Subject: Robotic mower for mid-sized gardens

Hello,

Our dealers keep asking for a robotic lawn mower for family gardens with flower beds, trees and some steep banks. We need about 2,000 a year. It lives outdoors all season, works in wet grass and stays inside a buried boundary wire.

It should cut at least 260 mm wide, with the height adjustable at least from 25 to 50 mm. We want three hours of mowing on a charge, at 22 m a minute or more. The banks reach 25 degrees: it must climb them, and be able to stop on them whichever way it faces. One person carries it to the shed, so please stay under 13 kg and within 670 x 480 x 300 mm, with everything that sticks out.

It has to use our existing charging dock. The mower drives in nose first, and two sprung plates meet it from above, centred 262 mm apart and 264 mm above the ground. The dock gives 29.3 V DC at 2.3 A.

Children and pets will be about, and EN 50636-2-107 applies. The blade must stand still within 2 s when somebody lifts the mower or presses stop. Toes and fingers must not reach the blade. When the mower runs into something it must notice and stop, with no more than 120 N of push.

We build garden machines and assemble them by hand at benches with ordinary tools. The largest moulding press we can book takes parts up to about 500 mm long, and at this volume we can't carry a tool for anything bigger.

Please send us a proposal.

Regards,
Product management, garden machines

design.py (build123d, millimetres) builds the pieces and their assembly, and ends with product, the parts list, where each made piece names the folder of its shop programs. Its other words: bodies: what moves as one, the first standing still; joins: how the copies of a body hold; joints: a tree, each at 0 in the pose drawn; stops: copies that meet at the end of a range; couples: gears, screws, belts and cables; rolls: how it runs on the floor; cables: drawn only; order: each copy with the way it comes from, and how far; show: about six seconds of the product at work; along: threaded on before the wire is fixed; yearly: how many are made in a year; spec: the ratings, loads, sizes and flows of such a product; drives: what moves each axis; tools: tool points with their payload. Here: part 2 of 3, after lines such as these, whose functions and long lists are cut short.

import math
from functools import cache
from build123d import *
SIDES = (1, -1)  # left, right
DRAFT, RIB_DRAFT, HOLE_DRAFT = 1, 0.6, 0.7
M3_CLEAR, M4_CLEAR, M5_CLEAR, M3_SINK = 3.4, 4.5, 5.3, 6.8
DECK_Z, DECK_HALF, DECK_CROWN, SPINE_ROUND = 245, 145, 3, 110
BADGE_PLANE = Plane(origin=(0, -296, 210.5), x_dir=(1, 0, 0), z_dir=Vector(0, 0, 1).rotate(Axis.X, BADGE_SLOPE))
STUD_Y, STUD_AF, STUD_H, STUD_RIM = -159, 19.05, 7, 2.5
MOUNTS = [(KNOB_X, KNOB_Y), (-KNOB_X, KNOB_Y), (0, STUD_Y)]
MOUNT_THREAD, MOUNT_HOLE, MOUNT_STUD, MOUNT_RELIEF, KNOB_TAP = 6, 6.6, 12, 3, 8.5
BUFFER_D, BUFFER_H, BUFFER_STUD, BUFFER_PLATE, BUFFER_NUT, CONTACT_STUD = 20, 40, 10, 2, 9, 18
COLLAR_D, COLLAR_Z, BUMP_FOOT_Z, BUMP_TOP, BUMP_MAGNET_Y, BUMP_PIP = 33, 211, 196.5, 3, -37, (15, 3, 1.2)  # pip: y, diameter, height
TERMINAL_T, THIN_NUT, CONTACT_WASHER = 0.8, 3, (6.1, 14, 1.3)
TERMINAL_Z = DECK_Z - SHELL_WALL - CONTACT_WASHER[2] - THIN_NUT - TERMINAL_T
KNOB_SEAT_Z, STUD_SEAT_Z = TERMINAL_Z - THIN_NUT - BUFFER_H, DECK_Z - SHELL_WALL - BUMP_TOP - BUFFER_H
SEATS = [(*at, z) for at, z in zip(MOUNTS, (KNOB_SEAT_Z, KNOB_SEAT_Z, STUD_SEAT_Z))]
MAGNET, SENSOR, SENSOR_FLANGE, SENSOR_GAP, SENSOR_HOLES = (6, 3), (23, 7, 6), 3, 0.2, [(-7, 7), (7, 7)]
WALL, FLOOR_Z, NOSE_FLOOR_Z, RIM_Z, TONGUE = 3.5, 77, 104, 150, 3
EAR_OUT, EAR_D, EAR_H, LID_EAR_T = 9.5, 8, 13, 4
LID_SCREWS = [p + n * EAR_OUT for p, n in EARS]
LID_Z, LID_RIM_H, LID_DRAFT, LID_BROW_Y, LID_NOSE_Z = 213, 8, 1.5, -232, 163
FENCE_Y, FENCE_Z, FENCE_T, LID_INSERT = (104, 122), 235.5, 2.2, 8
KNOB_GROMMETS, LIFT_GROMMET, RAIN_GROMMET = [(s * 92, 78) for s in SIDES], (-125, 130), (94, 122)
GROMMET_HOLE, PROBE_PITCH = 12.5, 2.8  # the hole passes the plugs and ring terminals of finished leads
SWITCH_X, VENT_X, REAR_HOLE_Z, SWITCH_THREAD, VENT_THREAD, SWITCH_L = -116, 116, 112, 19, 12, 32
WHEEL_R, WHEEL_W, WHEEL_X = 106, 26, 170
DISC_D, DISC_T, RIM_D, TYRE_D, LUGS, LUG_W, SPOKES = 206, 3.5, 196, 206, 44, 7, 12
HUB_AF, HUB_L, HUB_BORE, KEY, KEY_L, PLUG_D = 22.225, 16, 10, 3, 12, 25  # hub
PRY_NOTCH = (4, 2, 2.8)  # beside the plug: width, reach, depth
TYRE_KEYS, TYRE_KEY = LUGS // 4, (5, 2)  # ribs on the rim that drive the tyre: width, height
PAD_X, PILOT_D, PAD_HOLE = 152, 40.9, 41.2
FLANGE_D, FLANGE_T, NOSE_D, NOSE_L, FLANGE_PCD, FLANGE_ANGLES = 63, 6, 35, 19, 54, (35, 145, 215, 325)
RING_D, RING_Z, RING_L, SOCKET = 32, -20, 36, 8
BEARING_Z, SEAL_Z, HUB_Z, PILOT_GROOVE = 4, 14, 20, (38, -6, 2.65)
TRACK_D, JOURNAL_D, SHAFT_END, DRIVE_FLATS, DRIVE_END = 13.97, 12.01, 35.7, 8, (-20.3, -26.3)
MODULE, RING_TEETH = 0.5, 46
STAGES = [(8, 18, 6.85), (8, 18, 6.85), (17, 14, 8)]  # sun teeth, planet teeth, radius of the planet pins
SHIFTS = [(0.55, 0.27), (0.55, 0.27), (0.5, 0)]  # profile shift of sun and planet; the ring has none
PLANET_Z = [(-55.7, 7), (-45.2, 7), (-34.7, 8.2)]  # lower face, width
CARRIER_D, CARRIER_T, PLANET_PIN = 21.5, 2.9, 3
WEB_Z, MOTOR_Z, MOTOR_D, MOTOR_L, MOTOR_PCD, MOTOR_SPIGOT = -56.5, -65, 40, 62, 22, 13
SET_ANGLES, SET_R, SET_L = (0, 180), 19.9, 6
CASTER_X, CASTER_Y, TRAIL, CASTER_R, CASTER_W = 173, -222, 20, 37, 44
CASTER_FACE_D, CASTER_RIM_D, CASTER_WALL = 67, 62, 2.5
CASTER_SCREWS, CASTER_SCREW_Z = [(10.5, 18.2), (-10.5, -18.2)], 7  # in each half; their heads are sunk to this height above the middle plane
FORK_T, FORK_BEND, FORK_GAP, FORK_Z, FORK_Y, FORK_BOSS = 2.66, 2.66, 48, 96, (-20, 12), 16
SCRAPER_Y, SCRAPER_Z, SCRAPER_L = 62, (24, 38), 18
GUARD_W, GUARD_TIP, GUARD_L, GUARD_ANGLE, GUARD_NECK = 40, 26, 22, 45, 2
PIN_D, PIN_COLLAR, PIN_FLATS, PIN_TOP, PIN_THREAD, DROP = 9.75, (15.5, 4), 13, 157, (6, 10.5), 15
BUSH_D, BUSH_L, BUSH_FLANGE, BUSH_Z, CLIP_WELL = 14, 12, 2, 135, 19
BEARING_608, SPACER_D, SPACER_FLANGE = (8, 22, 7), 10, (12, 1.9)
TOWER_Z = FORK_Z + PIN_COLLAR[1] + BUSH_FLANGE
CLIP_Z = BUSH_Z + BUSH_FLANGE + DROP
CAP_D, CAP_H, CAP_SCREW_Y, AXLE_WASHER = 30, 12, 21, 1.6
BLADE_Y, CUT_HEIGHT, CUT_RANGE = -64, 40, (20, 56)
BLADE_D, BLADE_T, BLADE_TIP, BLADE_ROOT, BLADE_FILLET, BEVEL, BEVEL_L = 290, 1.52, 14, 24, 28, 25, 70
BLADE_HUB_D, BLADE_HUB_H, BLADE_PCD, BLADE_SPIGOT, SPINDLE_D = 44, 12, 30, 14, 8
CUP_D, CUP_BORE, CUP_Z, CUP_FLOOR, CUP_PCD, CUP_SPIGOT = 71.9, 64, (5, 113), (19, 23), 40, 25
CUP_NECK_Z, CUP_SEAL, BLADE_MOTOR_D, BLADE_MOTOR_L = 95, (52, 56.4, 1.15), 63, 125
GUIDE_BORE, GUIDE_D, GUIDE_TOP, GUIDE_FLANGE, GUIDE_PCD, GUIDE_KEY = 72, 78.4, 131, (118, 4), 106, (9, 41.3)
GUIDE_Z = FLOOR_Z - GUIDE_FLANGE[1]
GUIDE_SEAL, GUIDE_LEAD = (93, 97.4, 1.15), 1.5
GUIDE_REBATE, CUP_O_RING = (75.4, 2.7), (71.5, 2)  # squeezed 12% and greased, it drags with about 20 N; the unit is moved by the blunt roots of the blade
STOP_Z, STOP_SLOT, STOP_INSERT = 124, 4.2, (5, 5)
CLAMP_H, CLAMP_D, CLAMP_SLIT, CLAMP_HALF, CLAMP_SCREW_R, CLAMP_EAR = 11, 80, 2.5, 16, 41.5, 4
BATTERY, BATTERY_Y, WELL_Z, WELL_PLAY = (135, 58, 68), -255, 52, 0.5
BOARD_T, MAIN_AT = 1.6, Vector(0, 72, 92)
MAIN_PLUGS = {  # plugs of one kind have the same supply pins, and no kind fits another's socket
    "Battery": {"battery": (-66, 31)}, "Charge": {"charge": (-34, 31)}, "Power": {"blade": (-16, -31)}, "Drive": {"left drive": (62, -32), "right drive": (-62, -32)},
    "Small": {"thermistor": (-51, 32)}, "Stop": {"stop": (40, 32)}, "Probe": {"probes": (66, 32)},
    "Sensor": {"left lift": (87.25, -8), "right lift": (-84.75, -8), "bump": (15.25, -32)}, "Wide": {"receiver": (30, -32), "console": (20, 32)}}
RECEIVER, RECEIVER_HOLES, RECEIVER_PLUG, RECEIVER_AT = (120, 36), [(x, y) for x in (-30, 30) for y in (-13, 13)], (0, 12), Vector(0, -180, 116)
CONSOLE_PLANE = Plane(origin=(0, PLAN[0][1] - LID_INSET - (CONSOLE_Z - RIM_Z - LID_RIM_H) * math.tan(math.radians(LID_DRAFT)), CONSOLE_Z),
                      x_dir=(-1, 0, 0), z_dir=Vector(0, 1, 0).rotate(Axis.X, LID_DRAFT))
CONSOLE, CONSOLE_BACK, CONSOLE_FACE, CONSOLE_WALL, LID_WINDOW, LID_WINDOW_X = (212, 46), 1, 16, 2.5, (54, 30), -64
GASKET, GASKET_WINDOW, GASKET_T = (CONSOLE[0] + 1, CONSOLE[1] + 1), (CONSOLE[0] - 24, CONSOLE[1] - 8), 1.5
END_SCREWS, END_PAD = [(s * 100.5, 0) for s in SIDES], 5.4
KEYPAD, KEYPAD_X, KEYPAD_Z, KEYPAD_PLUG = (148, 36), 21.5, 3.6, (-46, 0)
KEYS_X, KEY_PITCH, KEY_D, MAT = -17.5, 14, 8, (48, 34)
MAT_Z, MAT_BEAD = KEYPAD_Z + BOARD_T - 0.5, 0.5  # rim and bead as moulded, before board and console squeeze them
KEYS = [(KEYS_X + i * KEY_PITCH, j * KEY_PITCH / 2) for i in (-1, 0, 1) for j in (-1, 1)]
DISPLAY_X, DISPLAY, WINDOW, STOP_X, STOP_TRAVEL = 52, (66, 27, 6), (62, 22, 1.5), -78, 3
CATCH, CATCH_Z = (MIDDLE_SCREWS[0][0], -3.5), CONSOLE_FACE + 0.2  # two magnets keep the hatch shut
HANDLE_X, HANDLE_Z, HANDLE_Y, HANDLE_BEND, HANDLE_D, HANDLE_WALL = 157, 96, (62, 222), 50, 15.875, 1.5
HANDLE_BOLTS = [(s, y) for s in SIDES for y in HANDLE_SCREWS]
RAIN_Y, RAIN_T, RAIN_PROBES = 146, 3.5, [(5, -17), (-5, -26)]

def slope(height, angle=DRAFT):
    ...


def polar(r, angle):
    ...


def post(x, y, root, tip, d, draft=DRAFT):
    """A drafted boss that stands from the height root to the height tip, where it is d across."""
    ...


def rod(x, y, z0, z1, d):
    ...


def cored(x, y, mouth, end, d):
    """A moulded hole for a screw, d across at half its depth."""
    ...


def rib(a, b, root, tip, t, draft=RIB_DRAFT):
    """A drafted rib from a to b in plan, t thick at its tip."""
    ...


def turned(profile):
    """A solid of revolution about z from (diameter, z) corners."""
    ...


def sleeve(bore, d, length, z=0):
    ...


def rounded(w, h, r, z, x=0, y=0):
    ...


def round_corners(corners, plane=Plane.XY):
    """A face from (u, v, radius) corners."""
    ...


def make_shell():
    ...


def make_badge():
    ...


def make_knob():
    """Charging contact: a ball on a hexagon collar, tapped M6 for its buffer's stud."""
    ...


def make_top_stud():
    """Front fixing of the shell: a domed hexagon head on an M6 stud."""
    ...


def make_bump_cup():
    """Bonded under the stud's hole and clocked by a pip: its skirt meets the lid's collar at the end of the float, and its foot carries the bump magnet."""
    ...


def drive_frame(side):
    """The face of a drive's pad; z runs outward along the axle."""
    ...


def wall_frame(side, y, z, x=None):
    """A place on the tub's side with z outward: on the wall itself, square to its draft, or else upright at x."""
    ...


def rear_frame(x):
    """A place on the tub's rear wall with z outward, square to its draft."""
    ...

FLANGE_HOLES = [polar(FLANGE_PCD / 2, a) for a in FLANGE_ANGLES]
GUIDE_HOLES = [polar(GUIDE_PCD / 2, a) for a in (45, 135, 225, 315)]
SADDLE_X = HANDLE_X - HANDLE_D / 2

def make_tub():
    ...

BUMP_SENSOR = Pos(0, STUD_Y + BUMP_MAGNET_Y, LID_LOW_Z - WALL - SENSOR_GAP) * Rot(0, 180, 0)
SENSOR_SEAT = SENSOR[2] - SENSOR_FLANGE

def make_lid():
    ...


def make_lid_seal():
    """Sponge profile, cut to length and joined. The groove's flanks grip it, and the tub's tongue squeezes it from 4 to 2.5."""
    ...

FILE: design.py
def make_key_mat():
    """Six keys on a web of 40 Shore; the board bears on its rim and presses its bead against the console."""
    foot, top = KEYPAD_Z + BOARD_T, CONSOLE_FACE - CONSOLE_WALL
    with BuildPart() as p:
        extrude(rounded(*MAT, 4, MAT_Z, KEYS_X), amount=top - MAT_Z)
        extrude(rounded(MAT[0] - 4, MAT[1] - 4, 2, MAT_Z, KEYS_X), amount=top - MAT_Z - 1, mode=Mode.SUBTRACT)
        extrude(rounded(MAT[0] - 0.8, MAT[1] - 0.8, 3.6, top, KEYS_X), amount=MAT_BEAD)
        extrude(rounded(MAT[0] - 3.2, MAT[1] - 3.2, 2.4, top, KEYS_X), amount=MAT_BEAD, mode=Mode.SUBTRACT)
        add([post(x, y, top, CONSOLE_FACE + 1, KEY_D - 0.3, 2) for x, y in KEYS])
        add([post(x, y, top - 1, foot + 5.3, 4, 3) for x, y in KEYS])
    return p.part


def make_window():
    with BuildPart() as p:
        extrude(rounded(*WINDOW[:2], 2, 0), amount=WINDOW[2])
    return p.part


def make_console_gasket():
    with BuildPart() as p:
        with BuildSketch():
            RectangleRounded(*GASKET, 6)
            RectangleRounded(*GASKET_WINDOW, 3, mode=Mode.SUBTRACT)
            with Locations(*END_SCREWS):
                Circle(END_PAD / 2 + 0.2, mode=Mode.SUBTRACT)
        extrude(amount=GASKET_T)
    return p.part


# Drive wheels and their gearmotors


def tyre_keys(root, tip, play=0.0):
    """The ribs on the rim, one under every fourth lug."""
    angles = [k * 360 / TYRE_KEYS - 90 for k in range(TYRE_KEYS)]
    return [rib(polar(RIM_D / 2 - 1.5, a), polar(RIM_D / 2 + TYRE_KEY[1] + play, a), root, tip, TYRE_KEY[0] + 2 * play) for a in angles]


def make_wheel_disc():
    """Flat outside; inside, a keyed rim for the tyre, spokes and a hexagon socket for the hub."""
    back, seat = WHEEL_W - DISC_T, PAD_X + HUB_Z + HUB_L - WHEEL_X
    with BuildPart() as p:
        add(post(0, 0, back, WHEEL_W, DISC_D - 0.1))
        fillet(p.edges().group_by(Axis.Z)[-1], 1.2)
        add(turned([(RIM_D - 7, back), (RIM_D, back), (RIM_D - 0.5, 0.6), (RIM_D - 1.7, 0), (RIM_D - 6.4, 0)]))
        add(tyre_keys(back, 1))
        add(turned([(110, back), (115, back), (114.6, 8), (110.4, 8)]))
        add([rib(polar(15, a), polar(RIM_D / 2 - 2, a), back, 5, 2) for a in range(0, 360, 360 // SPOKES)])
        add(post(0, 0, back, seat - HUB_L + 0.5, HUB_CORNER + 5.4, RIB_DRAFT))
        with BuildSketch(Plane.XY.offset(seat - HUB_L)):
            RegularPolygon(HUB_AF / 2 + 0.05 + slope(HUB_L, RIB_DRAFT), 6, major_radius=False)
        extrude(amount=HUB_L, taper=RIB_DRAFT, mode=Mode.SUBTRACT)
        add([rod(0, 0, seat, WHEEL_W, M4_CLEAR), post(0, 0, WHEEL_W, seat + 3, PLUG_D - 0.1, RIB_DRAFT)], mode=Mode.SUBTRACT)
        add(rib((0, 0), (0, PLUG_D / 2 + PRY_NOTCH[1]), WHEEL_W, WHEEL_W - PRY_NOTCH[2], PRY_NOTCH[0], DRAFT), mode=Mode.SUBTRACT)
    return p.part


def make_tyre():
    """A lugged band, moulded a little small; it is stretched over the rim's keys and bonded."""
    with BuildPart() as p:
        with BuildSketch():
            Circle(TYRE_D / 2)
            with PolarLocations(WHEEL_R - 2, LUGS, -90):
                Trapezoid(LUG_W + 2, 4, 70, rotation=-90)
            Circle(RIM_D / 2 - 0.5, mode=Mode.SUBTRACT)
        extrude(amount=WHEEL_W - DISC_T)
        add(tyre_keys(WHEEL_W - DISC_T, 0, 0.05), mode=Mode.SUBTRACT)
    return p.part


HUB_KEYWAY = HUB_BORE / 2 + 1.4  # DIN 6885 for a 10 shaft
HUB_CORNER = HUB_AF / math.cos(math.radians(30))
HUB_LEAD = [(HUB_CORNER + 0.4, HUB_L - 2.1), (HUB_CORNER - 3.8, HUB_L)]


def make_wheel_hub():
    with BuildPart() as p:
        with BuildSketch():
            RegularPolygon(HUB_AF / 2, 6, major_radius=False)
        extrude(amount=HUB_L)
        add(turned([(HUB_BORE + 0.6, 0), (HUB_LEAD[0][0], 0), *HUB_LEAD, (HUB_BORE, HUB_L), (HUB_BORE, 0.3)]), mode=Mode.INTERSECT)
        Box(HUB_KEYWAY, KEY, HUB_L, align=(Align.MIN, Align.CENTER, Align.MIN), mode=Mode.SUBTRACT)
    return p.part


def radial(z, angle, r):
    """A place at radius r whose z points outward."""
    return Plane(origin=polar(r, angle) + Vector(0, 0, z), x_dir=(0, 0, 1), z_dir=polar(1, angle)).location


SET_Z = (RING_Z - SOCKET / 2, RING_Z - RING_L + SOCKET / 2)
CIRCLIP_Z = BEARING_Z + 8
FLANGE_END = RING_Z - SOCKET
FLANGE_NOSE = [(NOSE_D - 1, NOSE_L), (NOSE_D, NOSE_L - 0.5), (NOSE_D, FLANGE_T), (FLANGE_D - 1, FLANGE_T), (FLANGE_D, FLANGE_T - 0.5)]
FLANGE_PILOT = [(PILOT_D - 1.2, FLANGE_END), (PILOT_D, FLANGE_END + 1), (PILOT_D, 0), (FLANGE_D - 1, 0), (FLANGE_D, 0.5)]
FLANGE_SEATS = [(28.6, NOSE_L), (27.98, NOSE_L - 0.8), (27.98, BEARING_Z), (20.6, BEARING_Z), (19.95, BEARING_Z - 0.3), (19.95, RING_Z)]  # seal and 6001, then HK1412
FLANGE_SOCKET = [(RING_D + 0.8, FLANGE_END), (RING_D + 0.02, FLANGE_END + 0.4), (RING_D + 0.02, RING_Z)]
BORE_CLIP, SHAFT_CLIP = (29.4, CIRCLIP_Z, 1.3), (11.5, CIRCLIP_Z, 1.1)  # DIN 472 28 and DIN 471 12: diameter, start, width


def make_output_flange():
    """Bearing housing of the gearbox, and its mounting on the tub."""
    with BuildPart() as p:
        add(turned([*FLANGE_PILOT, *FLANGE_NOSE[::-1], *FLANGE_SEATS, *FLANGE_SOCKET[::-1]]))
        add(sleeve(PILOT_GROOVE[0], FLANGE_D, PILOT_GROOVE[2], PILOT_GROOVE[1]), mode=Mode.SUBTRACT)
        add(rod(0, 0, BORE_CLIP[1], BORE_CLIP[1] + BORE_CLIP[2], BORE_CLIP[0]), mode=Mode.SUBTRACT)
        add([rod(h.X, h.Y, 0, FLANGE_T, M4_CLEAR) for h in FLANGE_HOLES], mode=Mode.SUBTRACT)
        add([radial(SET_Z[0], a, PILOT_D / 2) * rod(0, 0, -6, 1, 4) for a in SET_ANGLES], mode=Mode.SUBTRACT)
    return p.part


MOTOR_FLANGE_TOP = RING_Z - RING_L + SOCKET
MOTOR_FLANGE_BORE = [(RING_D + 0.8, MOTOR_FLANGE_TOP), (RING_D + 0.02, MOTOR_FLANGE_TOP - 0.4), (RING_D + 0.02, WEB_Z), (MOTOR_SPIGOT + 0.02, WEB_Z), (MOTOR_SPIGOT + 0.02, MOTOR_Z)]
MOTOR_HOLES = [polar(MOTOR_PCD / 2, a) for a in (90, 270)]


def make_motor_flange():
    with BuildPart() as p:
        add(turned([(MOTOR_D, MOTOR_Z), (MOTOR_D, MOTOR_FLANGE_TOP - 0.5), (MOTOR_D - 1, MOTOR_FLANGE_TOP), *MOTOR_FLANGE_BORE]))
        with Locations(*[(h.X, h.Y, WEB_Z) for h in MOTOR_HOLES]):
            CounterSinkHole(M3_CLEAR / 2, M3_SINK / 2, WEB_Z - MOTOR_Z, 90)
        add([radial(SET_Z[1], a, MOTOR_D / 2) * rod(0, 0, -6, 1, 4) for a in SET_ANGLES], mode=Mode.SUBTRACT)
    return p.part


SHAFT_OUTER = [(HUB_BORE - 1, SHAFT_END), (HUB_BORE - 0.02, SHAFT_END - 0.5), (HUB_BORE - 0.02, HUB_Z), (JOURNAL_D - 0.6, HUB_Z), (JOURNAL_D, HUB_Z - 0.6), (JOURNAL_D, BEARING_Z), (TRACK_D, BEARING_Z)]
SHAFT_INNER = [(HUB_BORE - 0.8, DRIVE_END[1]), (HUB_BORE, DRIVE_END[1] + 0.4), (HUB_BORE, DRIVE_END[0]), (TRACK_D - 1, DRIVE_END[0]), (TRACK_D, DRIVE_END[0] + 0.8)]
KEY_Z, KEY_FLOOR, SHAFT_TAP = HUB_Z + HUB_L / 2, HUB_BORE / 2 - 1.8, 10


def make_output_shaft():
    with BuildPart() as p:
        add(turned([(0, DRIVE_END[1]), *SHAFT_INNER, *SHAFT_OUTER[::-1], (4, SHAFT_END), (4, SHAFT_END - SHAFT_TAP), (3.3, SHAFT_END - SHAFT_TAP), (3.3, SHAFT_END - SHAFT_TAP - 2), (0, SHAFT_END - SHAFT_TAP - 3)]))
        add(sleeve(SHAFT_CLIP[0], TRACK_D, SHAFT_CLIP[2], SHAFT_CLIP[1]), mode=Mode.SUBTRACT)
        with Locations(*[(0, s * (DRIVE_FLATS / 2 + 2), sum(DRIVE_END) / 2) for s in SIDES]):
            Box(HUB_BORE, 4, DRIVE_END[0] - DRIVE_END[1], mode=Mode.SUBTRACT)
        with BuildSketch(Plane.YZ.offset(KEY_FLOOR)):
            with Locations((0, KEY_Z)):
                SlotOverall(KEY_L, KEY, rotation=90)
        extrude(amount=KEY, mode=Mode.SUBTRACT)
    return p.part


def make_key():
    with BuildPart() as p:
        with BuildSketch(Plane.YZ):
            SlotOverall(KEY_L, KEY, rotation=90)
        extrude(amount=KEY)
    return p.part


def gear(teeth, z, shift=0.0, tip=0.9, root=1.25, play=0.03, phase=0.0):
    """The outline of an involute wheel at height z with a tooth at the angle phase; tip and root in modules."""
    pitch, pressure = MODULE * teeth / 2, math.radians(20)
    base, outer, inner = pitch * math.cos(pressure), pitch + MODULE * (tip + shift), pitch - MODULE * (root - shift)

    def half(r):
        roll = math.acos(min(base / r, 1))
        return math.degrees((math.pi / 2 + 2 * shift * math.tan(pressure) - play / MODULE) / teeth + math.tan(pressure) - pressure - math.tan(roll) + roll)

    start = max(base, inner + 0.05)
    radii, foot = (start, (start + outer) / 2, outer), half(start)
    with BuildSketch(Plane.XY.offset(z)) as s:
        with BuildLine():
            for k in range(teeth):
                a = phase + k * 360 / teeth
                for way in SIDES:
                    ThreePointArc(*[polar(r, a + way * half(r)) for r in radii])
                Line(polar(outer, a - half(outer)), polar(outer, a + half(outer)))
                Polyline(polar(start, a + half(start)), polar(inner, a + foot), polar(inner, a + 360 / teeth - foot), polar(start, a + 360 / teeth - half(start)))
        make_face()
    return s.sketch


def make_ring_gear():
    with BuildPart() as p:
        add(rod(0, 0, RING_Z - RING_L, RING_Z, RING_D))
        chamfer(p.edges().filter_by(GeomType.CIRCLE), 0.3)
        extrude(gear(RING_TEETH, RING_Z - RING_L, tip=1.15, root=0.65, play=-0.03), amount=RING_L, dir=(0, 0, 1), mode=Mode.SUBTRACT)
        add([radial(z, a, SET_R - SET_L) * rod(0, 0, 0, 3, 4.05) for z in SET_Z for a in SET_ANGLES], mode=Mode.SUBTRACT)
    return p.part


def planet(stage):
    with BuildPart() as p:
        extrude(gear(STAGES[stage][1], 0, SHIFTS[stage][1], tip=0.9 if stage < 2 else 0.8), amount=PLANET_Z[stage][1], dir=(0, 0, 1))
        add(rod(0, 0, 0, PLANET_Z[stage][1], PLANET_PIN + 0.05), mode=Mode.SUBTRACT)
    return p.part


def sun(stage, z):
    teeth, mate, _ = STAGES[stage]
    return gear(teeth, z, SHIFTS[stage][0], phase=0 if mate % 2 else 180 / teeth)


def carrier(stage):
    """Plate and three pins, with the next stage's sun or, on the last, a socket for the shaft's flats."""
    low, width = PLANET_Z[stage]
    plate = low + width + 0.2
    top = plate + CARRIER_T if stage < 2 else DRIVE_END[0]
    with BuildPart() as p:
        add(rod(0, 0, plate, top, CARRIER_D))
        add([rod(*tuple(polar(STAGES[stage][2], a))[:2], low, plate, PLANET_PIN) for a in (0, 120, 240)])
        if stage < 2:
            extrude(sun(stage + 1, top), amount=sum(PLANET_Z[stage + 1]) - top, dir=(0, 0, 1))
        else:
            with BuildSketch(Plane.XY.offset(plate)):
                Circle(HUB_BORE / 2 - 0.015)
                Rectangle(HUB_BORE, DRIVE_FLATS, mode=Mode.INTERSECT)
            extrude(amount=top - plate, mode=Mode.SUBTRACT)
    return p.part


def planet_places(stage):
    return [Pos(polar(STAGES[stage][2], a)) * Pos(0, 0, PLANET_Z[stage][0]) * Rot(0, 0, a * (1 - RING_TEETH / STAGES[stage][1])) for a in (0, 120, 240)]


def flatted(d, z0, z1):
    """A length of the wheel motor's shaft with its flat."""
    with BuildPart() as p:
        add(rod(0, 0, z0, z1, d))
        split(bisect_by=Plane.YZ.offset(d / 2 - 0.5), keep=Keep.BOTTOM)
    return p.part


def make_pinion():
    """The shaft's flat drives it, and retaining compound keeps it on."""
    with BuildPart() as p:
        add(rod(0, 0, MOTOR_Z + 2.5, WEB_Z, 7.5))
        extrude(sun(0, WEB_Z), amount=sum(PLANET_Z[0]) - WEB_Z, dir=(0, 0, 1))
        add(flatted(4.02, MOTOR_Z, WEB_Z - 1), mode=Mode.SUBTRACT)
    return p.part


def stator(d, length, spigot, shaft, holes, thread):
    """A brushed motor's can with its magnets and end shields; its face is at z = 0 and the body lies below."""
    with BuildPart() as p:
        add(turned([(shaft + 0.06, 2), (spigot, 2), (spigot, 0), (d - 1, 0), (d, -0.5), (d, 1 - length), (d - 2, -length), (0, -length), (0, 2 - length), (shaft + 0.06, 2 - length),
                    (shaft + 0.06, 7 - length), (0.66 * d, 7 - length), (0.66 * d, -9), (shaft + 0.06, -9)]))
        add([rod(h.X, h.Y, -7, 0, thread) for h in holes], mode=Mode.SUBTRACT)
    return p.part


def rotor(d, length, shaft, out):
    """Shaft, armature and commutator."""
    return turned([(0, out), (shaft - 0.6, out), (shaft, out - 0.3), (shaft, -9.1), (0.45 * d, -9.1), (0.63 * d, -14), (0.63 * d, 22 - length), (0.3 * d, 17 - length),
                   (0.3 * d, 7.1 - length), (shaft, 7.1 - length), (shaft, 2.5 - length), (0, 2.5 - length)])


def make_wheel_stator():
    with BuildPart() as p:
        add(stator(MOTOR_D, MOTOR_L, MOTOR_SPIGOT, 4, MOTOR_HOLES, 3))
        add(post(0, 0, -MOTOR_L, -MOTOR_L - 7, MOTOR_D - 8, 5))  # Hall encoder's cap; the one lead of motor and encoder leaves its end, so it passes the tub's pad
    return p.part


def make_wheel_rotor():
    with BuildPart() as p:
        add(rotor(MOTOR_D, MOTOR_L, 4, 2.5))
        add(flatted(4, 2, WEB_Z - 1 - MOTOR_Z))
    return p.part


# Casters


CASTER_BORE, CASTER_SHOULDER = 19, CASTER_W / 2 - BEARING_608[2]
CASTER_THROAT = CASTER_SHOULDER - 1.5
CASTER_SEAT = [(BEARING_608[1] + 0.6, CASTER_W / 2), (BEARING_608[1] - 0.05, CASTER_W / 2 - 0.5), (BEARING_608[1] - 0.05, CASTER_SHOULDER)]  # bored for a 608


def caster_blank(seat):
    """Half a caster wheel from its middle plane outward, with the given bearing seat; two are located by pin and hole, and screwed together from both faces."""
    face = CASTER_W / 2
    back = face - CASTER_WALL
    with BuildPart() as p:
        add(post(0, 0, back, face, CASTER_FACE_D - 0.1))
        fillet(p.edges().group_by(Axis.Z)[-1], 1)
        add(turned([(CASTER_RIM_D - 5.3, back), (CASTER_RIM_D + 0.1, back), (CASTER_RIM_D - 0.5, 0), (CASTER_RIM_D - 4.7, 0)]))
        add(post(0, 0, back, 0, BEARING_608[1] + 4.6))
        add([rib(polar(12.5, a), polar(CASTER_RIM_D / 2 - 1.5, a), back, 2, 1.4) for a in range(0, 360, 60)])
        add([post(s * 24, 0, back, 0, 4.4) for s in SIDES])
        add([post(x, y, back, 0, 9.4) for x, y in CASTER_SCREWS])
        add([post(-x, y, back, 0, 6) for x, y in CASTER_SCREWS])  # these take the other half's screws
        add(rod(24, 0, -2.5, 0, 2))
        add(cored(-24, 0, 0, 8, 2.1), mode=Mode.SUBTRACT)
        add([cored(-x, y, 0, 10.5, 2.3) for x, y in CASTER_SCREWS], mode=Mode.SUBTRACT)
        add([rod(x, y, 0, face, 3.3) for x, y in CASTER_SCREWS], mode=Mode.SUBTRACT)
        add([post(x, y, face, CASTER_SCREW_Z, 6.2) for x, y in CASTER_SCREWS], mode=Mode.SUBTRACT)
        add(turned([(0, 0), (CASTER_BORE + 0.6, 0), (CASTER_BORE, CASTER_THROAT), (CASTER_BORE + 0.1, CASTER_SHOULDER), *seat[::-1], (0, face)]), mode=Mode.SUBTRACT)
        add([rib(polar(SPACER_D / 2 + 0.45, a), polar(CASTER_BORE / 2 + 1, a), CASTER_THROAT, 0, 1.4) for a in (30, 150, 270)])  # they centre the long spacer for the bolt
    return p.part


def make_caster_half():
    return caster_blank(CASTER_SEAT)


def make_caster_tyre():
    half = CASTER_W / 2 - CASTER_WALL
    with BuildPart() as p:
        with BuildSketch(Plane.XZ):
            with BuildLine():
                edge = CASTER_FACE_D / 2 + 0.5
                Polyline((edge, half), (CASTER_RIM_D / 2 - 0.3, half), (CASTER_RIM_D / 2 - 0.3, -half), (edge, -half))
                ThreePointArc((edge, -half), (CASTER_R, 0), (edge, half))
            make_face()
        revolve(axis=Axis.Z)
    return p.part


FORK_FLAT = FORK_GAP / 2 - FORK_BEND  # where the top's bends begin
ARM_TOP = FORK_Z - FORK_T - FORK_BEND
SCRAPER_BEND_Y = SCRAPER_Y - FORK_T - FORK_BEND
GUARD_Y = FORK_Y[0] - GUARD_NECK


def fork_arm():
    """The flat part of one arm in y and z: from the top bend over the axle's boss to the scraper's bend."""
    with BuildSketch() as s:
        Polygon((FORK_Y[0], ARM_TOP), (FORK_Y[0], ARM_TOP - 7), (TRAIL - 14, CASTER_R - 2), (TRAIL + 6, CASTER_R + 2), (FORK_Y[1], ARM_TOP - 7), (FORK_Y[1], ARM_TOP), align=None)
        Polygon((TRAIL, CASTER_R - 7), (SCRAPER_BEND_Y - 8, SCRAPER_Z[0]), (SCRAPER_BEND_Y, SCRAPER_Z[0]), (SCRAPER_BEND_Y, SCRAPER_Z[1]), (SCRAPER_BEND_Y - 8, SCRAPER_Z[1]), (TRAIL, CASTER_R + 7), align=None)
        with Locations((TRAIL, CASTER_R)):
            Circle(FORK_BOSS)
        fillet([v for v in s.vertices() if abs((Vector(v) - Vector(TRAIL, CASTER_R)).length - FORK_BOSS) < 0.01], 4)
        with Locations((TRAIL, CASTER_R)):
            Circle(3.1, mode=Mode.SUBTRACT)
    return s.sketch


def make_fork():
    inner, outer = FORK_GAP / 2, FORK_GAP / 2 + FORK_T
    with BuildPart() as p:
        half = [(outer, ARM_TOP - 1, 0), (outer, FORK_Z, FORK_BEND + FORK_T)]
        under = [(inner, FORK_Z - FORK_T, FORK_BEND), (inner, ARM_TOP - 1, 0)]
        extrude(round_corners([*under, *half, *[(-x, z, r) for x, z, r in [*under, *half][::-1]]], Plane.XZ.offset(-FORK_Y[0])), amount=FORK_Y[1] - FORK_Y[0], dir=(0, 1, 0))
        for side in SIDES:
            extrude(Plane.YZ.offset(side * inner) * fork_arm(), amount=FORK_T, dir=(side, 0, 0))
            scraper = [(inner, SCRAPER_BEND_Y - 1, 0), (outer, SCRAPER_BEND_Y - 1, 0), (outer, SCRAPER_Y, FORK_BEND + FORK_T), (outer - SCRAPER_L, SCRAPER_Y, 0),
                       (outer - SCRAPER_L, SCRAPER_Y - FORK_T, 0), (inner, SCRAPER_Y - FORK_T, FORK_BEND)]
            extrude(round_corners([(side * x, y, r) for x, y, r in scraper], Plane.XY.offset(SCRAPER_Z[0])), amount=SCRAPER_Z[1] - SCRAPER_Z[0], dir=(0, 0, 1))
        with Locations((0, FORK_Y[0], FORK_Z)):  # the guard in front of the wheel: neck, bend and tongue
            Box(GUARD_W, GUARD_NECK, FORK_T, align=(Align.CENTER, Align.MAX, Align.MAX))
        bend, root = Axis((0, GUARD_Y, ARM_TOP), (1, 0, 0)), Plane(origin=(0, GUARD_Y, FORK_Z - FORK_T), x_dir=(1, 0, 0), z_dir=(0, 0, 1))
        with BuildSketch(Plane.XZ.offset(-GUARD_Y)):
            with Locations((0, FORK_Z - FORK_T / 2)):
                Rectangle(GUARD_W, FORK_T)
        revolve(axis=bend, revolution_arc=GUARD_ANGLE)
        tongue = round_corners([(GUARD_W / 2, 0, 0), (-GUARD_W / 2, 0, 0), (-GUARD_TIP / 2, -GUARD_L, 4), (GUARD_TIP / 2, -GUARD_L, 4)], root)
        extrude(tongue.rotate(bend, GUARD_ANGLE), amount=FORK_T, dir=Vector(0, 0, 1).rotate(Axis.X, GUARD_ANGLE))
        add(rod(0, 0, FORK_Z - FORK_T, FORK_Z, PIN_THREAD[0] + 0.2), mode=Mode.SUBTRACT)
    return p.part


PIN_END = FORK_Z - PIN_THREAD[1]
PIN_LOWER = [(PIN_THREAD[0] - 1.4, PIN_END), (PIN_THREAD[0], PIN_END + 0.7), (PIN_THREAD[0], FORK_Z), (PIN_COLLAR[0], FORK_Z)]
PIN_UPPER = [(PIN_D - 1, PIN_TOP), (PIN_D, PIN_TOP - 0.5), (PIN_D, FORK_Z + PIN_COLLAR[1]), (PIN_COLLAR[0], FORK_Z + PIN_COLLAR[1])]
PIN_GROOVE = (8, CLIP_Z, 1.1)  # DIN 6799 8


def make_caster_pin():
    with BuildPart() as p:
        add(turned([(0, PIN_END), *PIN_LOWER, *PIN_UPPER[::-1], (MAGNET[0] + 0.1, PIN_TOP), (MAGNET[0] + 0.1, PIN_TOP - MAGNET[1]), (0, PIN_TOP - MAGNET[1])]))
        add(sleeve(PIN_GROOVE[0], PIN_D + 1, PIN_GROOVE[2], PIN_GROOVE[1]), mode=Mode.SUBTRACT)
        with Locations(*[(0, s * (PIN_FLATS / 2 + 2), FORK_Z + PIN_COLLAR[1] / 2) for s in SIDES]):  # flats for a spanner
            Box(PIN_COLLAR[0], 4, PIN_COLLAR[1], mode=Mode.SUBTRACT)
    return p.part


def make_caster_cap():
    """Covers the pin's top and carries the lift sensor."""
    with BuildPart() as p:
        add(post(0, 0, 0, CAP_H, CAP_D))
        fillet(p.edges().group_by(Axis.Z)[-1], 2)
        with BuildSketch():
            SlotCenterToCenter(2 * CAP_SCREW_Y, 10, rotation=90)
        extrude(amount=2.5)
        add(post(0, 0, 0, CAP_H - 2, CAP_D - 4), mode=Mode.SUBTRACT)
        seat = CAP_H + SENSOR_GAP + SENSOR_SEAT
        add([post(x, y, CAP_H - 1, tip, d) for x, y in SENSOR_HOLES for tip, d in ((seat, 5.5), (seat - 7.5, 6.4))])
        add([cored(x, y, seat, seat - 6, 2) for x, y in SENSOR_HOLES], mode=Mode.SUBTRACT)
        add([rod(0, s * CAP_SCREW_Y, 0, 2.5, 3.3) for s in SIDES], mode=Mode.SUBTRACT)
    return p.part


# Cutting unit

BLADE_HOLES = [polar(BLADE_PCD / 2, a) for a in (0, 90, 180, 270)]
CUP_HOLES = [polar(CUP_PCD / 2, a) for a in (45, 135, 225, 315)]
BLADE_REACH = math.sqrt(BLADE_D**2 - BLADE_TIP**2) / 2
EDGE_END = Vector(BLADE_REACH, -BLADE_TIP / 2)
EDGE_WAY = (EDGE_END - Vector(BLADE_ROOT, -BLADE_ROOT)).normalized()


def blade_outline():
    arm = [(BLADE_REACH, -BLADE_TIP / 2, 0), (BLADE_REACH, BLADE_TIP / 2, 1), (BLADE_ROOT, BLADE_ROOT, BLADE_FILLET)]
    with BuildSketch() as s:
        add(round_corners([(*tuple(Vector(x, y).rotate(Axis.Z, a))[:2], r) for a in (0, 90, 180, 270) for x, y, r in arm]))
        Circle(BLADE_SPIGOT / 2 + 0.1, mode=Mode.SUBTRACT)
        with Locations(*BLADE_HOLES):
            Circle(2.75, mode=Mode.SUBTRACT)
    return s.sketch


def make_blade():
    """Four-point star; it turns clockwise seen from above, and each leading edge is bevelled from above."""
    with BuildPart() as p:
        extrude(blade_outline(), amount=BLADE_T, dir=(0, 0, 1))
        for a in (0, 90, 180, 270):
            way = EDGE_WAY.rotate(Axis.Z, a)
            with BuildSketch(Plane(origin=EDGE_END.rotate(Axis.Z, a) - way * BEVEL_L, x_dir=Vector(0, 0, 1).cross(way), z_dir=way)):
                Polygon((-1, -slope(1, BEVEL)), (6, slope(6, BEVEL)), (-1, slope(6, BEVEL)), align=None)
            extrude(amount=BEVEL_L + 5, mode=Mode.SUBTRACT)
    return p.part


HUB_TOP = BLADE_T + BLADE_HUB_H
BLADE_HUB_FACE = [(BLADE_SPIGOT - 0.6, 0), (BLADE_SPIGOT, 0.3), (BLADE_SPIGOT, BLADE_T), (BLADE_HUB_D - 1, BLADE_T), (BLADE_HUB_D, BLADE_T + 0.5)]
SPINDLE_FLAT, HUB_SET_Z, HUB_SET_ANGLE = 3.5, BLADE_T + BLADE_HUB_H / 2, 45


def make_blade_hub():
    with BuildPart() as p:
        add(turned([(SPINDLE_D, 0), *BLADE_HUB_FACE, (BLADE_HUB_D, HUB_TOP - 0.5), (BLADE_HUB_D - 1, HUB_TOP), (SPINDLE_D + 0.6, HUB_TOP), (SPINDLE_D, HUB_TOP - 0.3)]))
        add([rod(h.X, h.Y, BLADE_T, HUB_TOP, 5) for h in BLADE_HOLES], mode=Mode.SUBTRACT)
        add(radial(HUB_SET_Z, HUB_SET_ANGLE, 0) * rod(0, 0, 0, BLADE_HUB_D, 5), mode=Mode.SUBTRACT)
    return p.part


def make_blade_rotor():
    """From the motor's face; the shaft has a shoulder, a flat for the set screw and a tapped end."""
    end, shoulder = CUP_FLOOR[1] - 0.3, CUP_FLOOR[1] - HUB_TOP
    with BuildPart() as p:
        add(rotor(BLADE_MOTOR_D, BLADE_MOTOR_L, 10, shoulder))
        add(rod(0, 0, shoulder, end, SPINDLE_D - 0.02))
        with Locations(radial(end - 6.5, -HUB_SET_ANGLE, SPINDLE_FLAT)):
            Box(13, SPINDLE_D, 2, align=(Align.CENTER, Align.CENTER, Align.MIN), mode=Mode.SUBTRACT)
        add(rod(0, 0, end - 11, end, 4), mode=Mode.SUBTRACT)
    return p.part


def cup_blank(outside):
    """The cup with the given outer profile: a floor for the motor, and a skirt round the hub. It is of metal, and leads the motor's heat into the blade's wind."""
    with BuildPart() as p:
        add(turned([*outside, *CUP_NECK, (CUP_BORE + 2 * slope(CUP_Z[1] - CUP_FLOOR[1]), CUP_Z[1]), (CUP_BORE, CUP_FLOOR[1]), (CUP_SPIGOT + 0.15, CUP_FLOOR[1]), (CUP_SPIGOT + 0.1, CUP_FLOOR[0]),
                    (CUP_BORE, CUP_FLOOR[0]), (CUP_BORE + 1.3, CUP_Z[0])]))
        fillet([e for e in p.edges().filter_by(GeomType.CIRCLE) if abs(e.radius - CUP_BORE / 2) < 0.01], 0.8)
        add([rod(h.X, h.Y, *CUP_FLOOR, 5.5) for h in CUP_HOLES], mode=Mode.SUBTRACT)
        add(sleeve(*CUP_SEAL, CUP_FLOOR[1] - CUP_SEAL[2]), mode=Mode.SUBTRACT)  # O-ring under the motor's face, outside its screws
        add(rib(polar(CUP_BORE / 2 - 2, HUB_SET_ANGLE), polar(CUP_D / 2 + 3, HUB_SET_ANGLE), CUP_Z[0], HUB_SET_Z + 3.2, 6.4, DRAFT), mode=Mode.SUBTRACT)  # way in for the hub's set screw
    return p.part


CUP_NECK = [(CUP_D - 0.6, CUP_NECK_Z), (CUP_D - 0.6 - 2 * slope(CUP_Z[1] - CUP_NECK_Z, 1.2), CUP_Z[1])]  # left as cast
CUP_OUTSIDE = [(CUP_D - 1.2, CUP_Z[0]), (CUP_D, CUP_Z[0] + 1.5), (CUP_D, CUP_NECK_Z)]
SLOT_Z = [STOP_Z - h for h in CUT_RANGE[::-1]]


def make_motor_cup():
    with BuildPart() as p:
        add(cup_blank(CUP_OUTSIDE))
        with BuildSketch(Plane.XZ.offset(CUP_BORE / 2 - 1)):  # the slot's ends stop the travel
            with Locations((0, sum(SLOT_Z) / 2)):
                SlotOverall(SLOT_Z[1] - SLOT_Z[0] + 4, STOP_SLOT, rotation=90)
        extrude(amount=6, mode=Mode.SUBTRACT)
    return p.part


def guide_blank(bore):
    """The guide with the given bore profile: flange, barrel, and a key that clocks it in the floor."""
    with BuildPart() as p:
        add(post(0, 0, GUIDE_Z, FLOOR_Z, GUIDE_FLANGE[0]))
        add(post(0, 0, FLOOR_Z, GUIDE_TOP, GUIDE_D, RIB_DRAFT))
        add(rib((0, -GUIDE_D / 2 + 2), (0, -GUIDE_KEY[1] + slope(GUIDE_TOP - STOP_Z, RIB_DRAFT)), FLOOR_Z, GUIDE_TOP, GUIDE_KEY[0]))
        add(turned([(0, GUIDE_Z), *bore, (GUIDE_BORE + GUIDE_LEAD, GUIDE_TOP), (0, GUIDE_TOP)]), mode=Mode.SUBTRACT)
        add(sleeve(GUIDE_SEAL[0], GUIDE_SEAL[1], GUIDE_SEAL[2], FLOOR_Z - GUIDE_SEAL[2]), mode=Mode.SUBTRACT)
        add([rod(h.X, h.Y, GUIDE_Z, FLOOR_Z, 4.4) for h in GUIDE_HOLES], mode=Mode.SUBTRACT)
    return p.part


GUIDE_INSIDE = [(GUIDE_REBATE[0], GUIDE_Z), (GUIDE_REBATE[0], GUIDE_Z + GUIDE_REBATE[1]), (GUIDE_BORE + 0.6, GUIDE_Z + GUIDE_REBATE[1]), (GUIDE_BORE, GUIDE_Z + GUIDE_REBATE[1] + 0.5), (GUIDE_BORE, GUIDE_TOP - GUIDE_LEAD)]


def make_guide():
    with BuildPart() as p:
        add(guide_blank(GUIDE_INSIDE))
        add(radial(STOP_Z, 270, 0) * rod(0, 0, 0, GUIDE_KEY[1] + 1, STOP_INSERT[0]), mode=Mode.SUBTRACT)
    return p.part


CLAMP_SCREW = Vector(0, -CLAMP_SCREW_R, GUIDE_Z - CLAMP_H / 2)


def make_clamp_ring():
    """Slit ring, held by its two rear ears. The cross screw draws it shut on the cup; at 0.6 N m it holds over 500 N, against 23 N of weight."""
    low = GUIDE_Z - CLAMP_H
    with BuildPart() as p:
        add(post(0, 0, GUIDE_Z, low, CLAMP_D))
        for h in GUIDE_HOLES[:2]:
            with BuildSketch(Plane.XY.offset(GUIDE_Z)):
                SlotCenterPoint(h * 0.85, h, 12)
            extrude(amount=-CLAMP_EAR, taper=DRAFT)
        add(rib((0, 10 - CLAMP_D / 2), (0, -CLAMP_SCREW_R - 5.5), GUIDE_Z, low, 2 * CLAMP_HALF - slope(CLAMP_H, RIB_DRAFT)))
        add(rib((-CLAMP_HALF + 1, 7.3 - CLAMP_SCREW_R), (-CLAMP_HALF - 4.5, 7.3 - CLAMP_SCREW_R), GUIDE_Z, low, 6))  # ledge that keeps the nut from turning
        bore = turned([(0, low), (CUP_D + 0.22, low), (CUP_D + 0.04, GUIDE_Z - 2.8), (CUP_D + 0.04, GUIDE_Z), (0, GUIDE_Z)])
        add([bore, rib((0, 0), (0, -CLAMP_D), low, GUIDE_Z, CLAMP_SLIT - slope(CLAMP_H, RIB_DRAFT))], mode=Mode.SUBTRACT)
        add([rod(h.X, h.Y, low, GUIDE_Z, 4.4) for h in GUIDE_HOLES[:2]], mode=Mode.SUBTRACT)
        add(Solid.make_cylinder(M5_CLEAR / 2, 2 * CLAMP_HALF + 2, Plane(origin=CLAMP_SCREW - Vector(CLAMP_HALF + 1, 0, 0), z_dir=(1, 0, 0))), mode=Mode.SUBTRACT)
    return p.part


# Bought parts are drawn by their outsides

HEX_AF = {4: 7, 5: 8, 6: 10, 12: 17, 16: 19, 19: 22}


def hexagon(af, z0, z1):
    with BuildPart() as p:
        with BuildSketch(Plane.XY.offset(z0)):
            RegularPolygon(af / 2, 6, major_radius=False)
        extrude(amount=z1 - z0)
    return p.part


@cache
def screw(standard, d, length):
    """A screw whose head bears on z = 0, with its socket or cross recess."""
    tip = [(0, -length), (0.2 * d, -length), (d, 0.8 * d - length)] if standard == "TAPPING" else [(0, -length), (0.78 * d, -length), (d, 0.12 * d - length)]
    head = {"ISO4762": [(d, 0), (1.5 * d + 1, 0), (1.5 * d + 1, 0.9 * d), (1.4 * d + 0.7, d)],
            "ISO7380": [(d, 0), (1.9 * d, 0), (1.9 * d, 0.1 * d), (1.5 * d, 0.35 * d), (0.8 * d, 0.55 * d)],
            "TAPPING": [(d, 0), (1.89 * d, 0), (1.89 * d, 0.46 * d), (1.27 * d, 0.83 * d)],
            "ISO10642": [(d, -0.62 * d), (2.24 * d, 0)], "ISO4026": [(d, 0)], "ISO4017": [(d, 0)]}[standard]
    top = head[-1][1]
    with BuildPart() as p:
        add(turned([*tip, *head, (0, top)]))
        if standard == "ISO4017":
            add(hexagon(HEX_AF[d], 0, 0.68 * d))
        elif standard == "TAPPING":
            add([rib(polar(0.5 * d, a), polar(-0.5 * d, a), top - 0.5 * d, top, 0.2 * d, 0) for a in (0, 90)], mode=Mode.SUBTRACT)
        else:
            add(hexagon((0.75 if standard == "ISO4762" else 0.5) * d, top - 0.45 * d, top), mode=Mode.SUBTRACT)
    return p.part


def nut(d, height, collar=0):
    with BuildPart() as p:
        add(hexagon(HEX_AF[d], 0, height))
        if collar:
            add(turned([(0, height), (0.94 * HEX_AF[d], height), (0.8 * HEX_AF[d], height + collar), (0, height + collar)]))
        add(rod(0, 0, 0, height + collar, d), mode=Mode.SUBTRACT)
    return p.part

def o_ring(bore, cord):
    return Solid.make_torus((bore + cord) / 2, cord / 2)


def clip(bore, d, t, gap):
    with BuildPart() as p:
        add(sleeve(bore, d, t))
        Box(d, gap, t, align=(Align.MIN, Align.CENTER, Align.MIN), mode=Mode.SUBTRACT)
    return p.part


def make_bush():
    return turned([(10, BUSH_FLANGE), (18, BUSH_FLANGE), (18, 0), (BUSH_D, 0), (BUSH_D, BUSH_FLANGE - BUSH_L), (10, BUSH_FLANGE - BUSH_L)])


def make_short_spacer():
    """Its shank stays in the bearing while the wheel goes into the fork."""
    d, t = SPACER_FLANGE
    return turned([(6.2, t), (d - 1, t), (d, t - 0.5), (d, 0), (BEARING_608[0] - 0.02, 0), (BEARING_608[0] - 0.02, 0.5 - BEARING_608[2]), (6.2, 0.5 - BEARING_608[2])])


def grommet(bore, offsets=(0,)):
    """A sealing grommet that is slit to go round a finished lead; each bore is a tenth smaller than its lead. The slit is left out"""
    d = GROMMET_HOLE
    with BuildPart() as p:
        add(turned([(0, 2), (d + 3, 2), (d + 4, 0), (d + 1, 0), (d + 1, -WALL), (d + 2, -WALL), (d - 1, -WALL - 3), (0, -WALL - 3)]))
        add([rod(0, y, -WALL - 3, 2, bore) for y in offsets], mode=Mode.SUBTRACT)
    return p.part


BUFFER_BODY = [(0, -BUFFER_STUD), (MOUNT_THREAD, -BUFFER_STUD), (MOUNT_THREAD, 0), (BUFFER_D, 0), (BUFFER_D, BUFFER_H - BUFFER_PLATE)]


def make_buffer():
    """The rubber of the front buffer with its lower plate and stud."""
    return turned([*BUFFER_BODY, (9, BUFFER_H - BUFFER_PLATE), (9, BUFFER_H - BUFFER_NUT), (0, BUFFER_H - BUFFER_NUT)])


def make_buffer_cap():
    """The upper plate of the front buffer with its nut, bonded into the rubber; it goes with the shell."""
    return turned([(0, -BUFFER_NUT), (9, -BUFFER_NUT), (9, -BUFFER_PLATE), (BUFFER_D, -BUFFER_PLATE), (BUFFER_D, 0), (MOUNT_THREAD, 0), (MOUNT_THREAD, 1 - BUFFER_NUT), (0, 1 - BUFFER_NUT)])


def make_knob_buffer():
    return turned([*BUFFER_BODY, (0, BUFFER_H - BUFFER_PLATE)])


def make_knob_buffer_cap():
    """The upper plate of a rear buffer. Its stud carries the charging terminal between two nuts, pilots the shell and takes the knob."""
    return turned([(0, -BUFFER_PLATE), (BUFFER_D, -BUFFER_PLATE), (BUFFER_D, 0), (MOUNT_THREAD, 0), (MOUNT_THREAD, CONTACT_STUD - 0.6), (MOUNT_THREAD - 1.2, CONTACT_STUD), (0, CONTACT_STUD)])


def terminal(bore):
    """Ring terminal; its barrel points along x and hangs below the ring."""
    with BuildPart() as p:
        with BuildSketch():
            Circle(bore - 0.6)
            Rectangle(15, 3, align=(Align.MIN, Align.CENTER))
            Circle(bore / 2, mode=Mode.SUBTRACT)
        extrude(amount=TERMINAL_T)
        add(Solid.make_cylinder(1.9, 7, Plane(origin=(9, 0, -1.1), z_dir=(1, 0, 0))))
    return p.part


def make_sensor():
    """Flange-mounted Hall sensor. It senses 1 behind its face at z = 0, and its lead leaves at the -x end."""
    with BuildPart() as p:
        Box(*SENSOR, align=(Align.CENTER, Align.CENTER, Align.MIN))
        with Locations((0, SENSOR[1], SENSOR_SEAT)):
            Box(*SENSOR[:2], SENSOR_FLANGE, align=(Align.CENTER, Align.CENTER, Align.MIN))
        add([rod(x, y, SENSOR_SEAT, SENSOR[2], 3) for x, y in SENSOR_HOLES], mode=Mode.SUBTRACT)
    return p.part


def make_battery():
    with BuildPart() as p:
        Box(*BATTERY, align=(Align.CENTER, Align.CENTER, Align.MIN))
        fillet(p.edges(), 3)
    return p.part


PLUGS = {"Battery": (10.2, 5.2, 10, 16), "Charge": (9.6, 5.4, 12.8, 19), "Power": (7.9, 8.5, 9, 13), "Drive": (17.4, 5.8, 7, 10), "Small": (7.4, 5.8, 7, 10),
         "Stop": (5.9, 4.5, 6, 8), "Probe": (7.9, 4.5, 6, 8), "Sensor": (9.9, 5.8, 7, 10), "Wide": (12.4, 5.8, 7, 10)}  # socket's width, depth, height, and the plug's top


def plug(kind, grow=0.0):
    """A plug with its key rib, from the board's face; its latch is left out"""
    w, d, _, top = PLUGS[kind]
    with BuildPart() as p:
        with BuildSketch(Plane.XY.offset(2)):
            Rectangle(w - 1.6 + grow, d - 1.6 + grow)
            with Locations((0, d / 2 - 0.6)):
                Rectangle(1.6 + grow, 1.2)
        extrude(amount=top - 2)
    return p.part


def socket(kind):
    with BuildPart() as p:
        Box(*PLUGS[kind][:3], align=(Align.CENTER, Align.CENTER, Align.MIN))
        add(plug(kind, -0.04), mode=Mode.SUBTRACT)
    return p.part


def make_display():
    with BuildPart() as p:
        Box(*DISPLAY, align=(Align.CENTER, Align.CENTER, Align.MIN))
    return p.part


def make_stop_switch():
    """Body of the stop switch, from the console's face: bezel, M16 barrel and contact block."""
    return turned([(0, -30), (15, -30), (15, -12), (16, -12), (16, 0), (20, 0), (20, 3), (10.1, 3), (10.1, -5 - STOP_TRAVEL), (0, -5 - STOP_TRAVEL)])


def make_stop_button():
    return turned([(0, -5), (10, -5), (10, 3 + STOP_TRAVEL), (24, 3 + STOP_TRAVEL), (24, 10), (20, 12), (10, 13.2), (0, 13.5)])


def make_main_switch():
    """Body of the key switch, from the tub's outside: bezel, M19 barrel and contact block."""
    return turned([(0, -SWITCH_L), (17.5, -SWITCH_L), (17.5, -14), (SWITCH_THREAD, -14), (SWITCH_THREAD, 0), (24, 0), (24, 2), (22, 3), (11.1, 3), (11.1, -16), (0, -16)])


def make_main_key():
    """The lock's plug with the key in it; the key comes out when it is off."""
    with BuildPart() as p:
        add(rod(0, 0, -16, 3, 11))
        extrude(round_corners([(-4, 3, 0), (4, 3, 0), (4, 6, 0), (10, 9, 3), (10, 22, 5), (-10, 22, 5), (-10, 9, 3), (-4, 6, 0)], Plane.YZ), amount=1.1, both=True)
    return p.part


def make_vent():
    """Breather with a membrane under its cap."""
    with BuildPart() as p:
        add([rod(0, 0, -10, 0, VENT_THREAD), hexagon(HEX_AF[VENT_THREAD], 0, 3.5), post(0, 0, 3.5, 7, 15, 10)])
        add(rod(0, 0, -10, 3, 6), mode=Mode.SUBTRACT)
    return p.part


def make_wheel_plug():
    return turned([(0, 0), (PLUG_D + 0.4, 0), (PLUG_D + 0.4, -2.5), (PLUG_D - 4, -2.5), (PLUG_D - 4, -1.5), (0, -1.5)])


# Places

FLIP = Rot(180, 0, 0)
DRIVES = [drive_frame(s) for s in SIDES]
CASTERS = [Pos(s * CASTER_X, CASTER_Y) for s in SIDES]
CASTER_AXLES = [c * Plane(origin=(0, TRAIL, CASTER_R), x_dir=(0, s, 0), z_dir=(s, 0, 0)).location for c, s in zip(CASTERS, SIDES)]
CASTER_SIDES = [axle * turn for axle in CASTER_AXLES for turn in (Rot(0, 0, 0), Rot(0, 180, 0))]  # outer half, inner half
CAPS = [c * Pos(0, 0, RIM_Z) * Rot(0, 0, 90 - 90 * s) for c, s in zip(CASTERS, SIDES)]
SENSORS = [*(cap * Pos(0, 0, CAP_H + SENSOR_GAP) for cap in CAPS), BUMP_SENSOR]
SWITCH, VENT = rear_frame(SWITCH_X), rear_frame(VENT_X)
WELL, CUTTER = Pos(0, BLADE_Y), Pos(0, BLADE_Y, CUT_HEIGHT)
BLADE_MOTOR = CUTTER * Pos(0, 0, CUP_FLOOR[1]) * FLIP
PANEL = CONSOLE_PLANE.location
RAIN = wall_frame(1, RAIN_Y, HANDLE_Z, HANDLE_X + HANDLE_D / 2)
GRIP = RAIN * Pos(0, 0, -HANDLE_D - TERMINAL_T) * Rot(0, 0, 90)  # the touch sensor's terminal, under the rain block's nut
PROBE_BORES = [k * PROBE_PITCH for k in (-1, 0, 1)]
MAIN_TOP = Pos(MAIN_AT) * Pos(0, 0, BOARD_T)
SOCKETS = {kind: [MAIN_TOP * Pos(*at) for at in table.values()] for kind, table in MAIN_PLUGS.items()}
SOCKETS["Wide"] += [Pos(RECEIVER_AT) * Pos(*RECEIVER_PLUG, BOARD_T), PANEL * Pos(*KEYPAD_PLUG, KEYPAD_Z) * Rot(0, 180, 90)]
ACROSS = Rot(0, 90, 0)

if __name__ == "__main__":
    def copies(piece, places):
        return [place * piece for place in places]

    def on_drives(*places):
        return [drive * place for drive in DRIVES for place in places or [Pos()]]

    def up(z):
        return Pos(0, 0, z)

    wheel_z, web_z, knobs = WHEEL_X - PAD_X, HUB_Z + HUB_L + 3, [Pos(x, y) for x, y in MOUNTS[:2]]
    assembly = Compound(children=[
        Pos() * make_tub(),  # Tub-1
        Pos() * make_lid(),  # Lid-1
        Pos() * make_lid_seal(),  # Lid seal-1
        *copies(screw("TAPPING", 3.5, 13), [Pos(s) * up(RIM_Z + LID_EAR_T) for s in LID_SCREWS]),  # Lid screw
        *copies(grommet(2.5), [*(Pos(x, y, LID_Z) for x, y in KNOB_GROMMETS), *(wall_frame(s, *LIFT_GROMMET) for s in SIDES)]),  # Grommet
        wall_frame(1, *RAIN_GROMMET) * grommet(1.35, PROBE_BORES),  # Probe grommet-1
        *copies(sleeve(4, 5, 6, -6), [*on_drives(*map(Pos, FLANGE_HOLES)), *(WELL * Pos(h) * up(FLOOR_Z) * FLIP for h in GUIDE_HOLES), *(wall_frame(s, y, HANDLE_Z, SADDLE_X) for s, y in HANDLE_BOLTS)]),  # Tub insert
        *copies(sleeve(MOUNT_THREAD, MOUNT_THREAD + 1, LID_INSERT, -LID_INSERT), [Pos(*at) for at in SEATS]),  # Lid insert
        SWITCH * make_main_switch(),  # Main switch-1
        SWITCH * make_main_key(),  # Main key-1
        SWITCH * up(-WALL) * FLIP * nut(SWITCH_THREAD, 3),  # Switch nut-1
        VENT * make_vent(),  # Vent-1
        VENT * up(-WALL) * FLIP * nut(VENT_THREAD, 4),  # Vent nut-1

        Pos() * make_shell(),  # Shell-1
        BADGE_PLANE.location * make_badge(),  # Badge-1
        *copies(make_knob(), [k * up(DECK_Z) for k in knobs]),  # Knob
        Pos(0, STUD_Y, DECK_Z) * make_top_stud(),  # Top stud-1
        Pos(0, STUD_Y, STUD_SEAT_Z) * make_buffer(),  # Buffer-1
        Pos(0, STUD_Y, STUD_SEAT_Z + BUFFER_H) * make_buffer_cap(),  # Buffer cap-1
        *copies(make_knob_buffer(), [k * up(KNOB_SEAT_Z) for k in knobs]),  # Knob buffer
        *copies(make_knob_buffer_cap(), [k * up(KNOB_SEAT_Z + BUFFER_H) for k in knobs]),  # Knob buffer cap
        *copies(nut(MOUNT_THREAD, THIN_NUT), [k * up(z) for z in (TERMINAL_Z - THIN_NUT, TERMINAL_Z + TERMINAL_T) for k in knobs]),  # Terminal nut
        *copies(terminal(6.4), [k * up(TERMINAL_Z) * Rot(0, 0, -90) for k in knobs]),  # Knob terminal
        *copies(sleeve(*CONTACT_WASHER), [k * up(TERMINAL_Z + TERMINAL_T + THIN_NUT) for k in knobs]),  # Knob washer
        Pos(0, STUD_Y) * make_bump_cup(),  # Bump cup-1
        *copies(rod(0, 0, 0, MAGNET[1], MAGNET[0]), [*(c * up(PIN_TOP - MAGNET[1]) for c in CASTERS), Pos(0, STUD_Y + BUMP_MAGNET_Y, BUMP_FOOT_Z),
                                                     *(PANEL * Pos(*CATCH, z) for z in (CONSOLE_FACE - MAGNET[1], CATCH_Z))]),  # Magnet
        *copies(make_sensor(), SENSORS[:2]),  # Sensor
        BUMP_SENSOR * make_sensor(),  # Bump sensor-1
        *copies(screw("TAPPING", 2.5, 8), [s * Pos(x, y, SENSOR[2]) for s in SENSORS for x, y in SENSOR_HOLES]),  # Sensor screw

        *copies(make_output_flange(), DRIVES),  # Output flange
        *copies(screw("ISO4762", 4, 12), on_drives(*(Pos(h) * up(FLANGE_T) for h in FLANGE_HOLES))),  # Flange screw
        *copies(o_ring(PILOT_GROOVE[0], 2), on_drives(up(PILOT_GROOVE[1] + PILOT_GROOVE[2] / 2))),  # Flange O-ring
        *copies(sleeve(17.6, 28, 8), on_drives(up(BEARING_Z))),  # Output bearing outer ring
        *copies(sleeve(12, 17.1, 8), on_drives(up(BEARING_Z))),  # Output bearing inner ring
        *copies(sleeve(14.01, 20, 12), on_drives(up(RING_Z))),  # Needle bearing
        *copies(clip(24, BORE_CLIP[0], 1.2, 5), on_drives(up(CIRCLIP_Z))),  # Bore circlip
        *copies(clip(SHAFT_CLIP[0], 15.5, 1, 2), on_drives(up(CIRCLIP_Z))),  # Shaft circlip
        *copies(turned([(11.8, 1), (11.8, 2), (16, 5), (28, 5), (28, 0), (25, 0), (25, 3.5), (17, 3.5)]), on_drives(up(SEAL_Z))),  # Shaft seal
        *copies(make_output_shaft(), DRIVES),  # Output shaft
        *copies(make_ring_gear(), DRIVES),  # Ring gear
        *copies(carrier(0), DRIVES),  # First carrier
        *copies(carrier(1), DRIVES),  # Second carrier
        *copies(carrier(2), DRIVES),  # Third carrier
        *copies(planet(0), on_drives(*planet_places(0), *planet_places(1))),  # Plastic planet
        *copies(planet(2), on_drives(*planet_places(2))),  # Steel planet
        *copies(sleeve(8, RING_D - 0.2, 0.5), on_drives(up(WEB_Z))),  # Thrust washer
        *copies(make_pinion(), DRIVES),  # Pinion
        *copies(make_motor_flange(), DRIVES),  # Motor flange
        *copies(screw("ISO4026", 4, SET_L), on_drives(*(radial(z, a, SET_R) for z in SET_Z for a in SET_ANGLES))),  # Ring screw
        *copies(screw("ISO10642", 3, 14), on_drives(*(Pos(h) * up(WEB_Z - 0.04) for h in MOTOR_HOLES))),  # Wheel motor screw
        *copies(make_wheel_stator(), on_drives(up(MOTOR_Z))),  # Wheel stator
        *copies(make_wheel_rotor(), on_drives(up(MOTOR_Z))),  # Wheel rotor
        *copies(make_key(), on_drives(Pos(KEY_FLOOR, 0, KEY_Z))),  # Key
        *copies(make_wheel_hub(), on_drives(up(HUB_Z))),  # Wheel hub
        *copies(make_wheel_disc(), on_drives(up(wheel_z))),  # Wheel disc
        *copies(make_tyre(), on_drives(up(wheel_z))),  # Tyre
        *copies(sleeve(4.3, 12, 1), [*on_drives(up(web_z)), CUTTER * FLIP]),  # Wide washer
        *copies(screw("ISO7380", 4, 12), on_drives(up(web_z + 1))),  # Wheel screw
        *copies(make_wheel_plug(), on_drives(up(wheel_z + WHEEL_W))),  # Wheel plug

        *copies(make_fork(), CASTERS),  # Fork
        *copies(make_caster_pin(), CASTERS),  # Caster pin
        *copies(nut(6, 5.2, 1.8), [c * up(FORK_Z - FORK_T) * FLIP for c in CASTERS]),  # Pin nut
        *copies(clip(PIN_GROOVE[0], 16, 1, 6.6), [c * up(CLIP_Z) for c in CASTERS]),  # Pin clip
        *copies(make_bush(), [c * place for c in CASTERS for place in (up(BUSH_Z), up(TOWER_Z) * FLIP)]),  # Swivel bush
        *copies(make_caster_cap(), CAPS),  # Caster cap
        *copies(screw("TAPPING", 2.9, 9.5), [cap * Pos(0, s * CAP_SCREW_Y, 2.5) for cap in CAPS for s in SIDES]),  # Cap screw
        *copies(make_caster_half(), CASTER_SIDES),  # Caster half
        *copies(screw("TAPPING", 2.9, 16), [c * Pos(x, y, CASTER_SCREW_Z) for c in CASTER_SIDES for x, y in CASTER_SCREWS]),  # Caster screw
        *copies(make_caster_tyre(), CASTER_AXLES),  # Caster tyre
        *copies(sleeve(12.6, *BEARING_608[1:]), [c * up(CASTER_SHOULDER) for c in CASTER_SIDES]),  # Caster bearing outer ring
        *copies(sleeve(BEARING_608[0], 12.1, BEARING_608[2]), [c * up(CASTER_SHOULDER) for c in CASTER_SIDES]),  # Caster bearing inner ring
        *copies(sleeve(6.2, SPACER_D, 2 * CASTER_SHOULDER, -CASTER_SHOULDER), CASTER_AXLES),  # Long spacer
        *copies(make_short_spacer(), [c * up(CASTER_W / 2) for c in CASTER_SIDES]),  # Short spacer
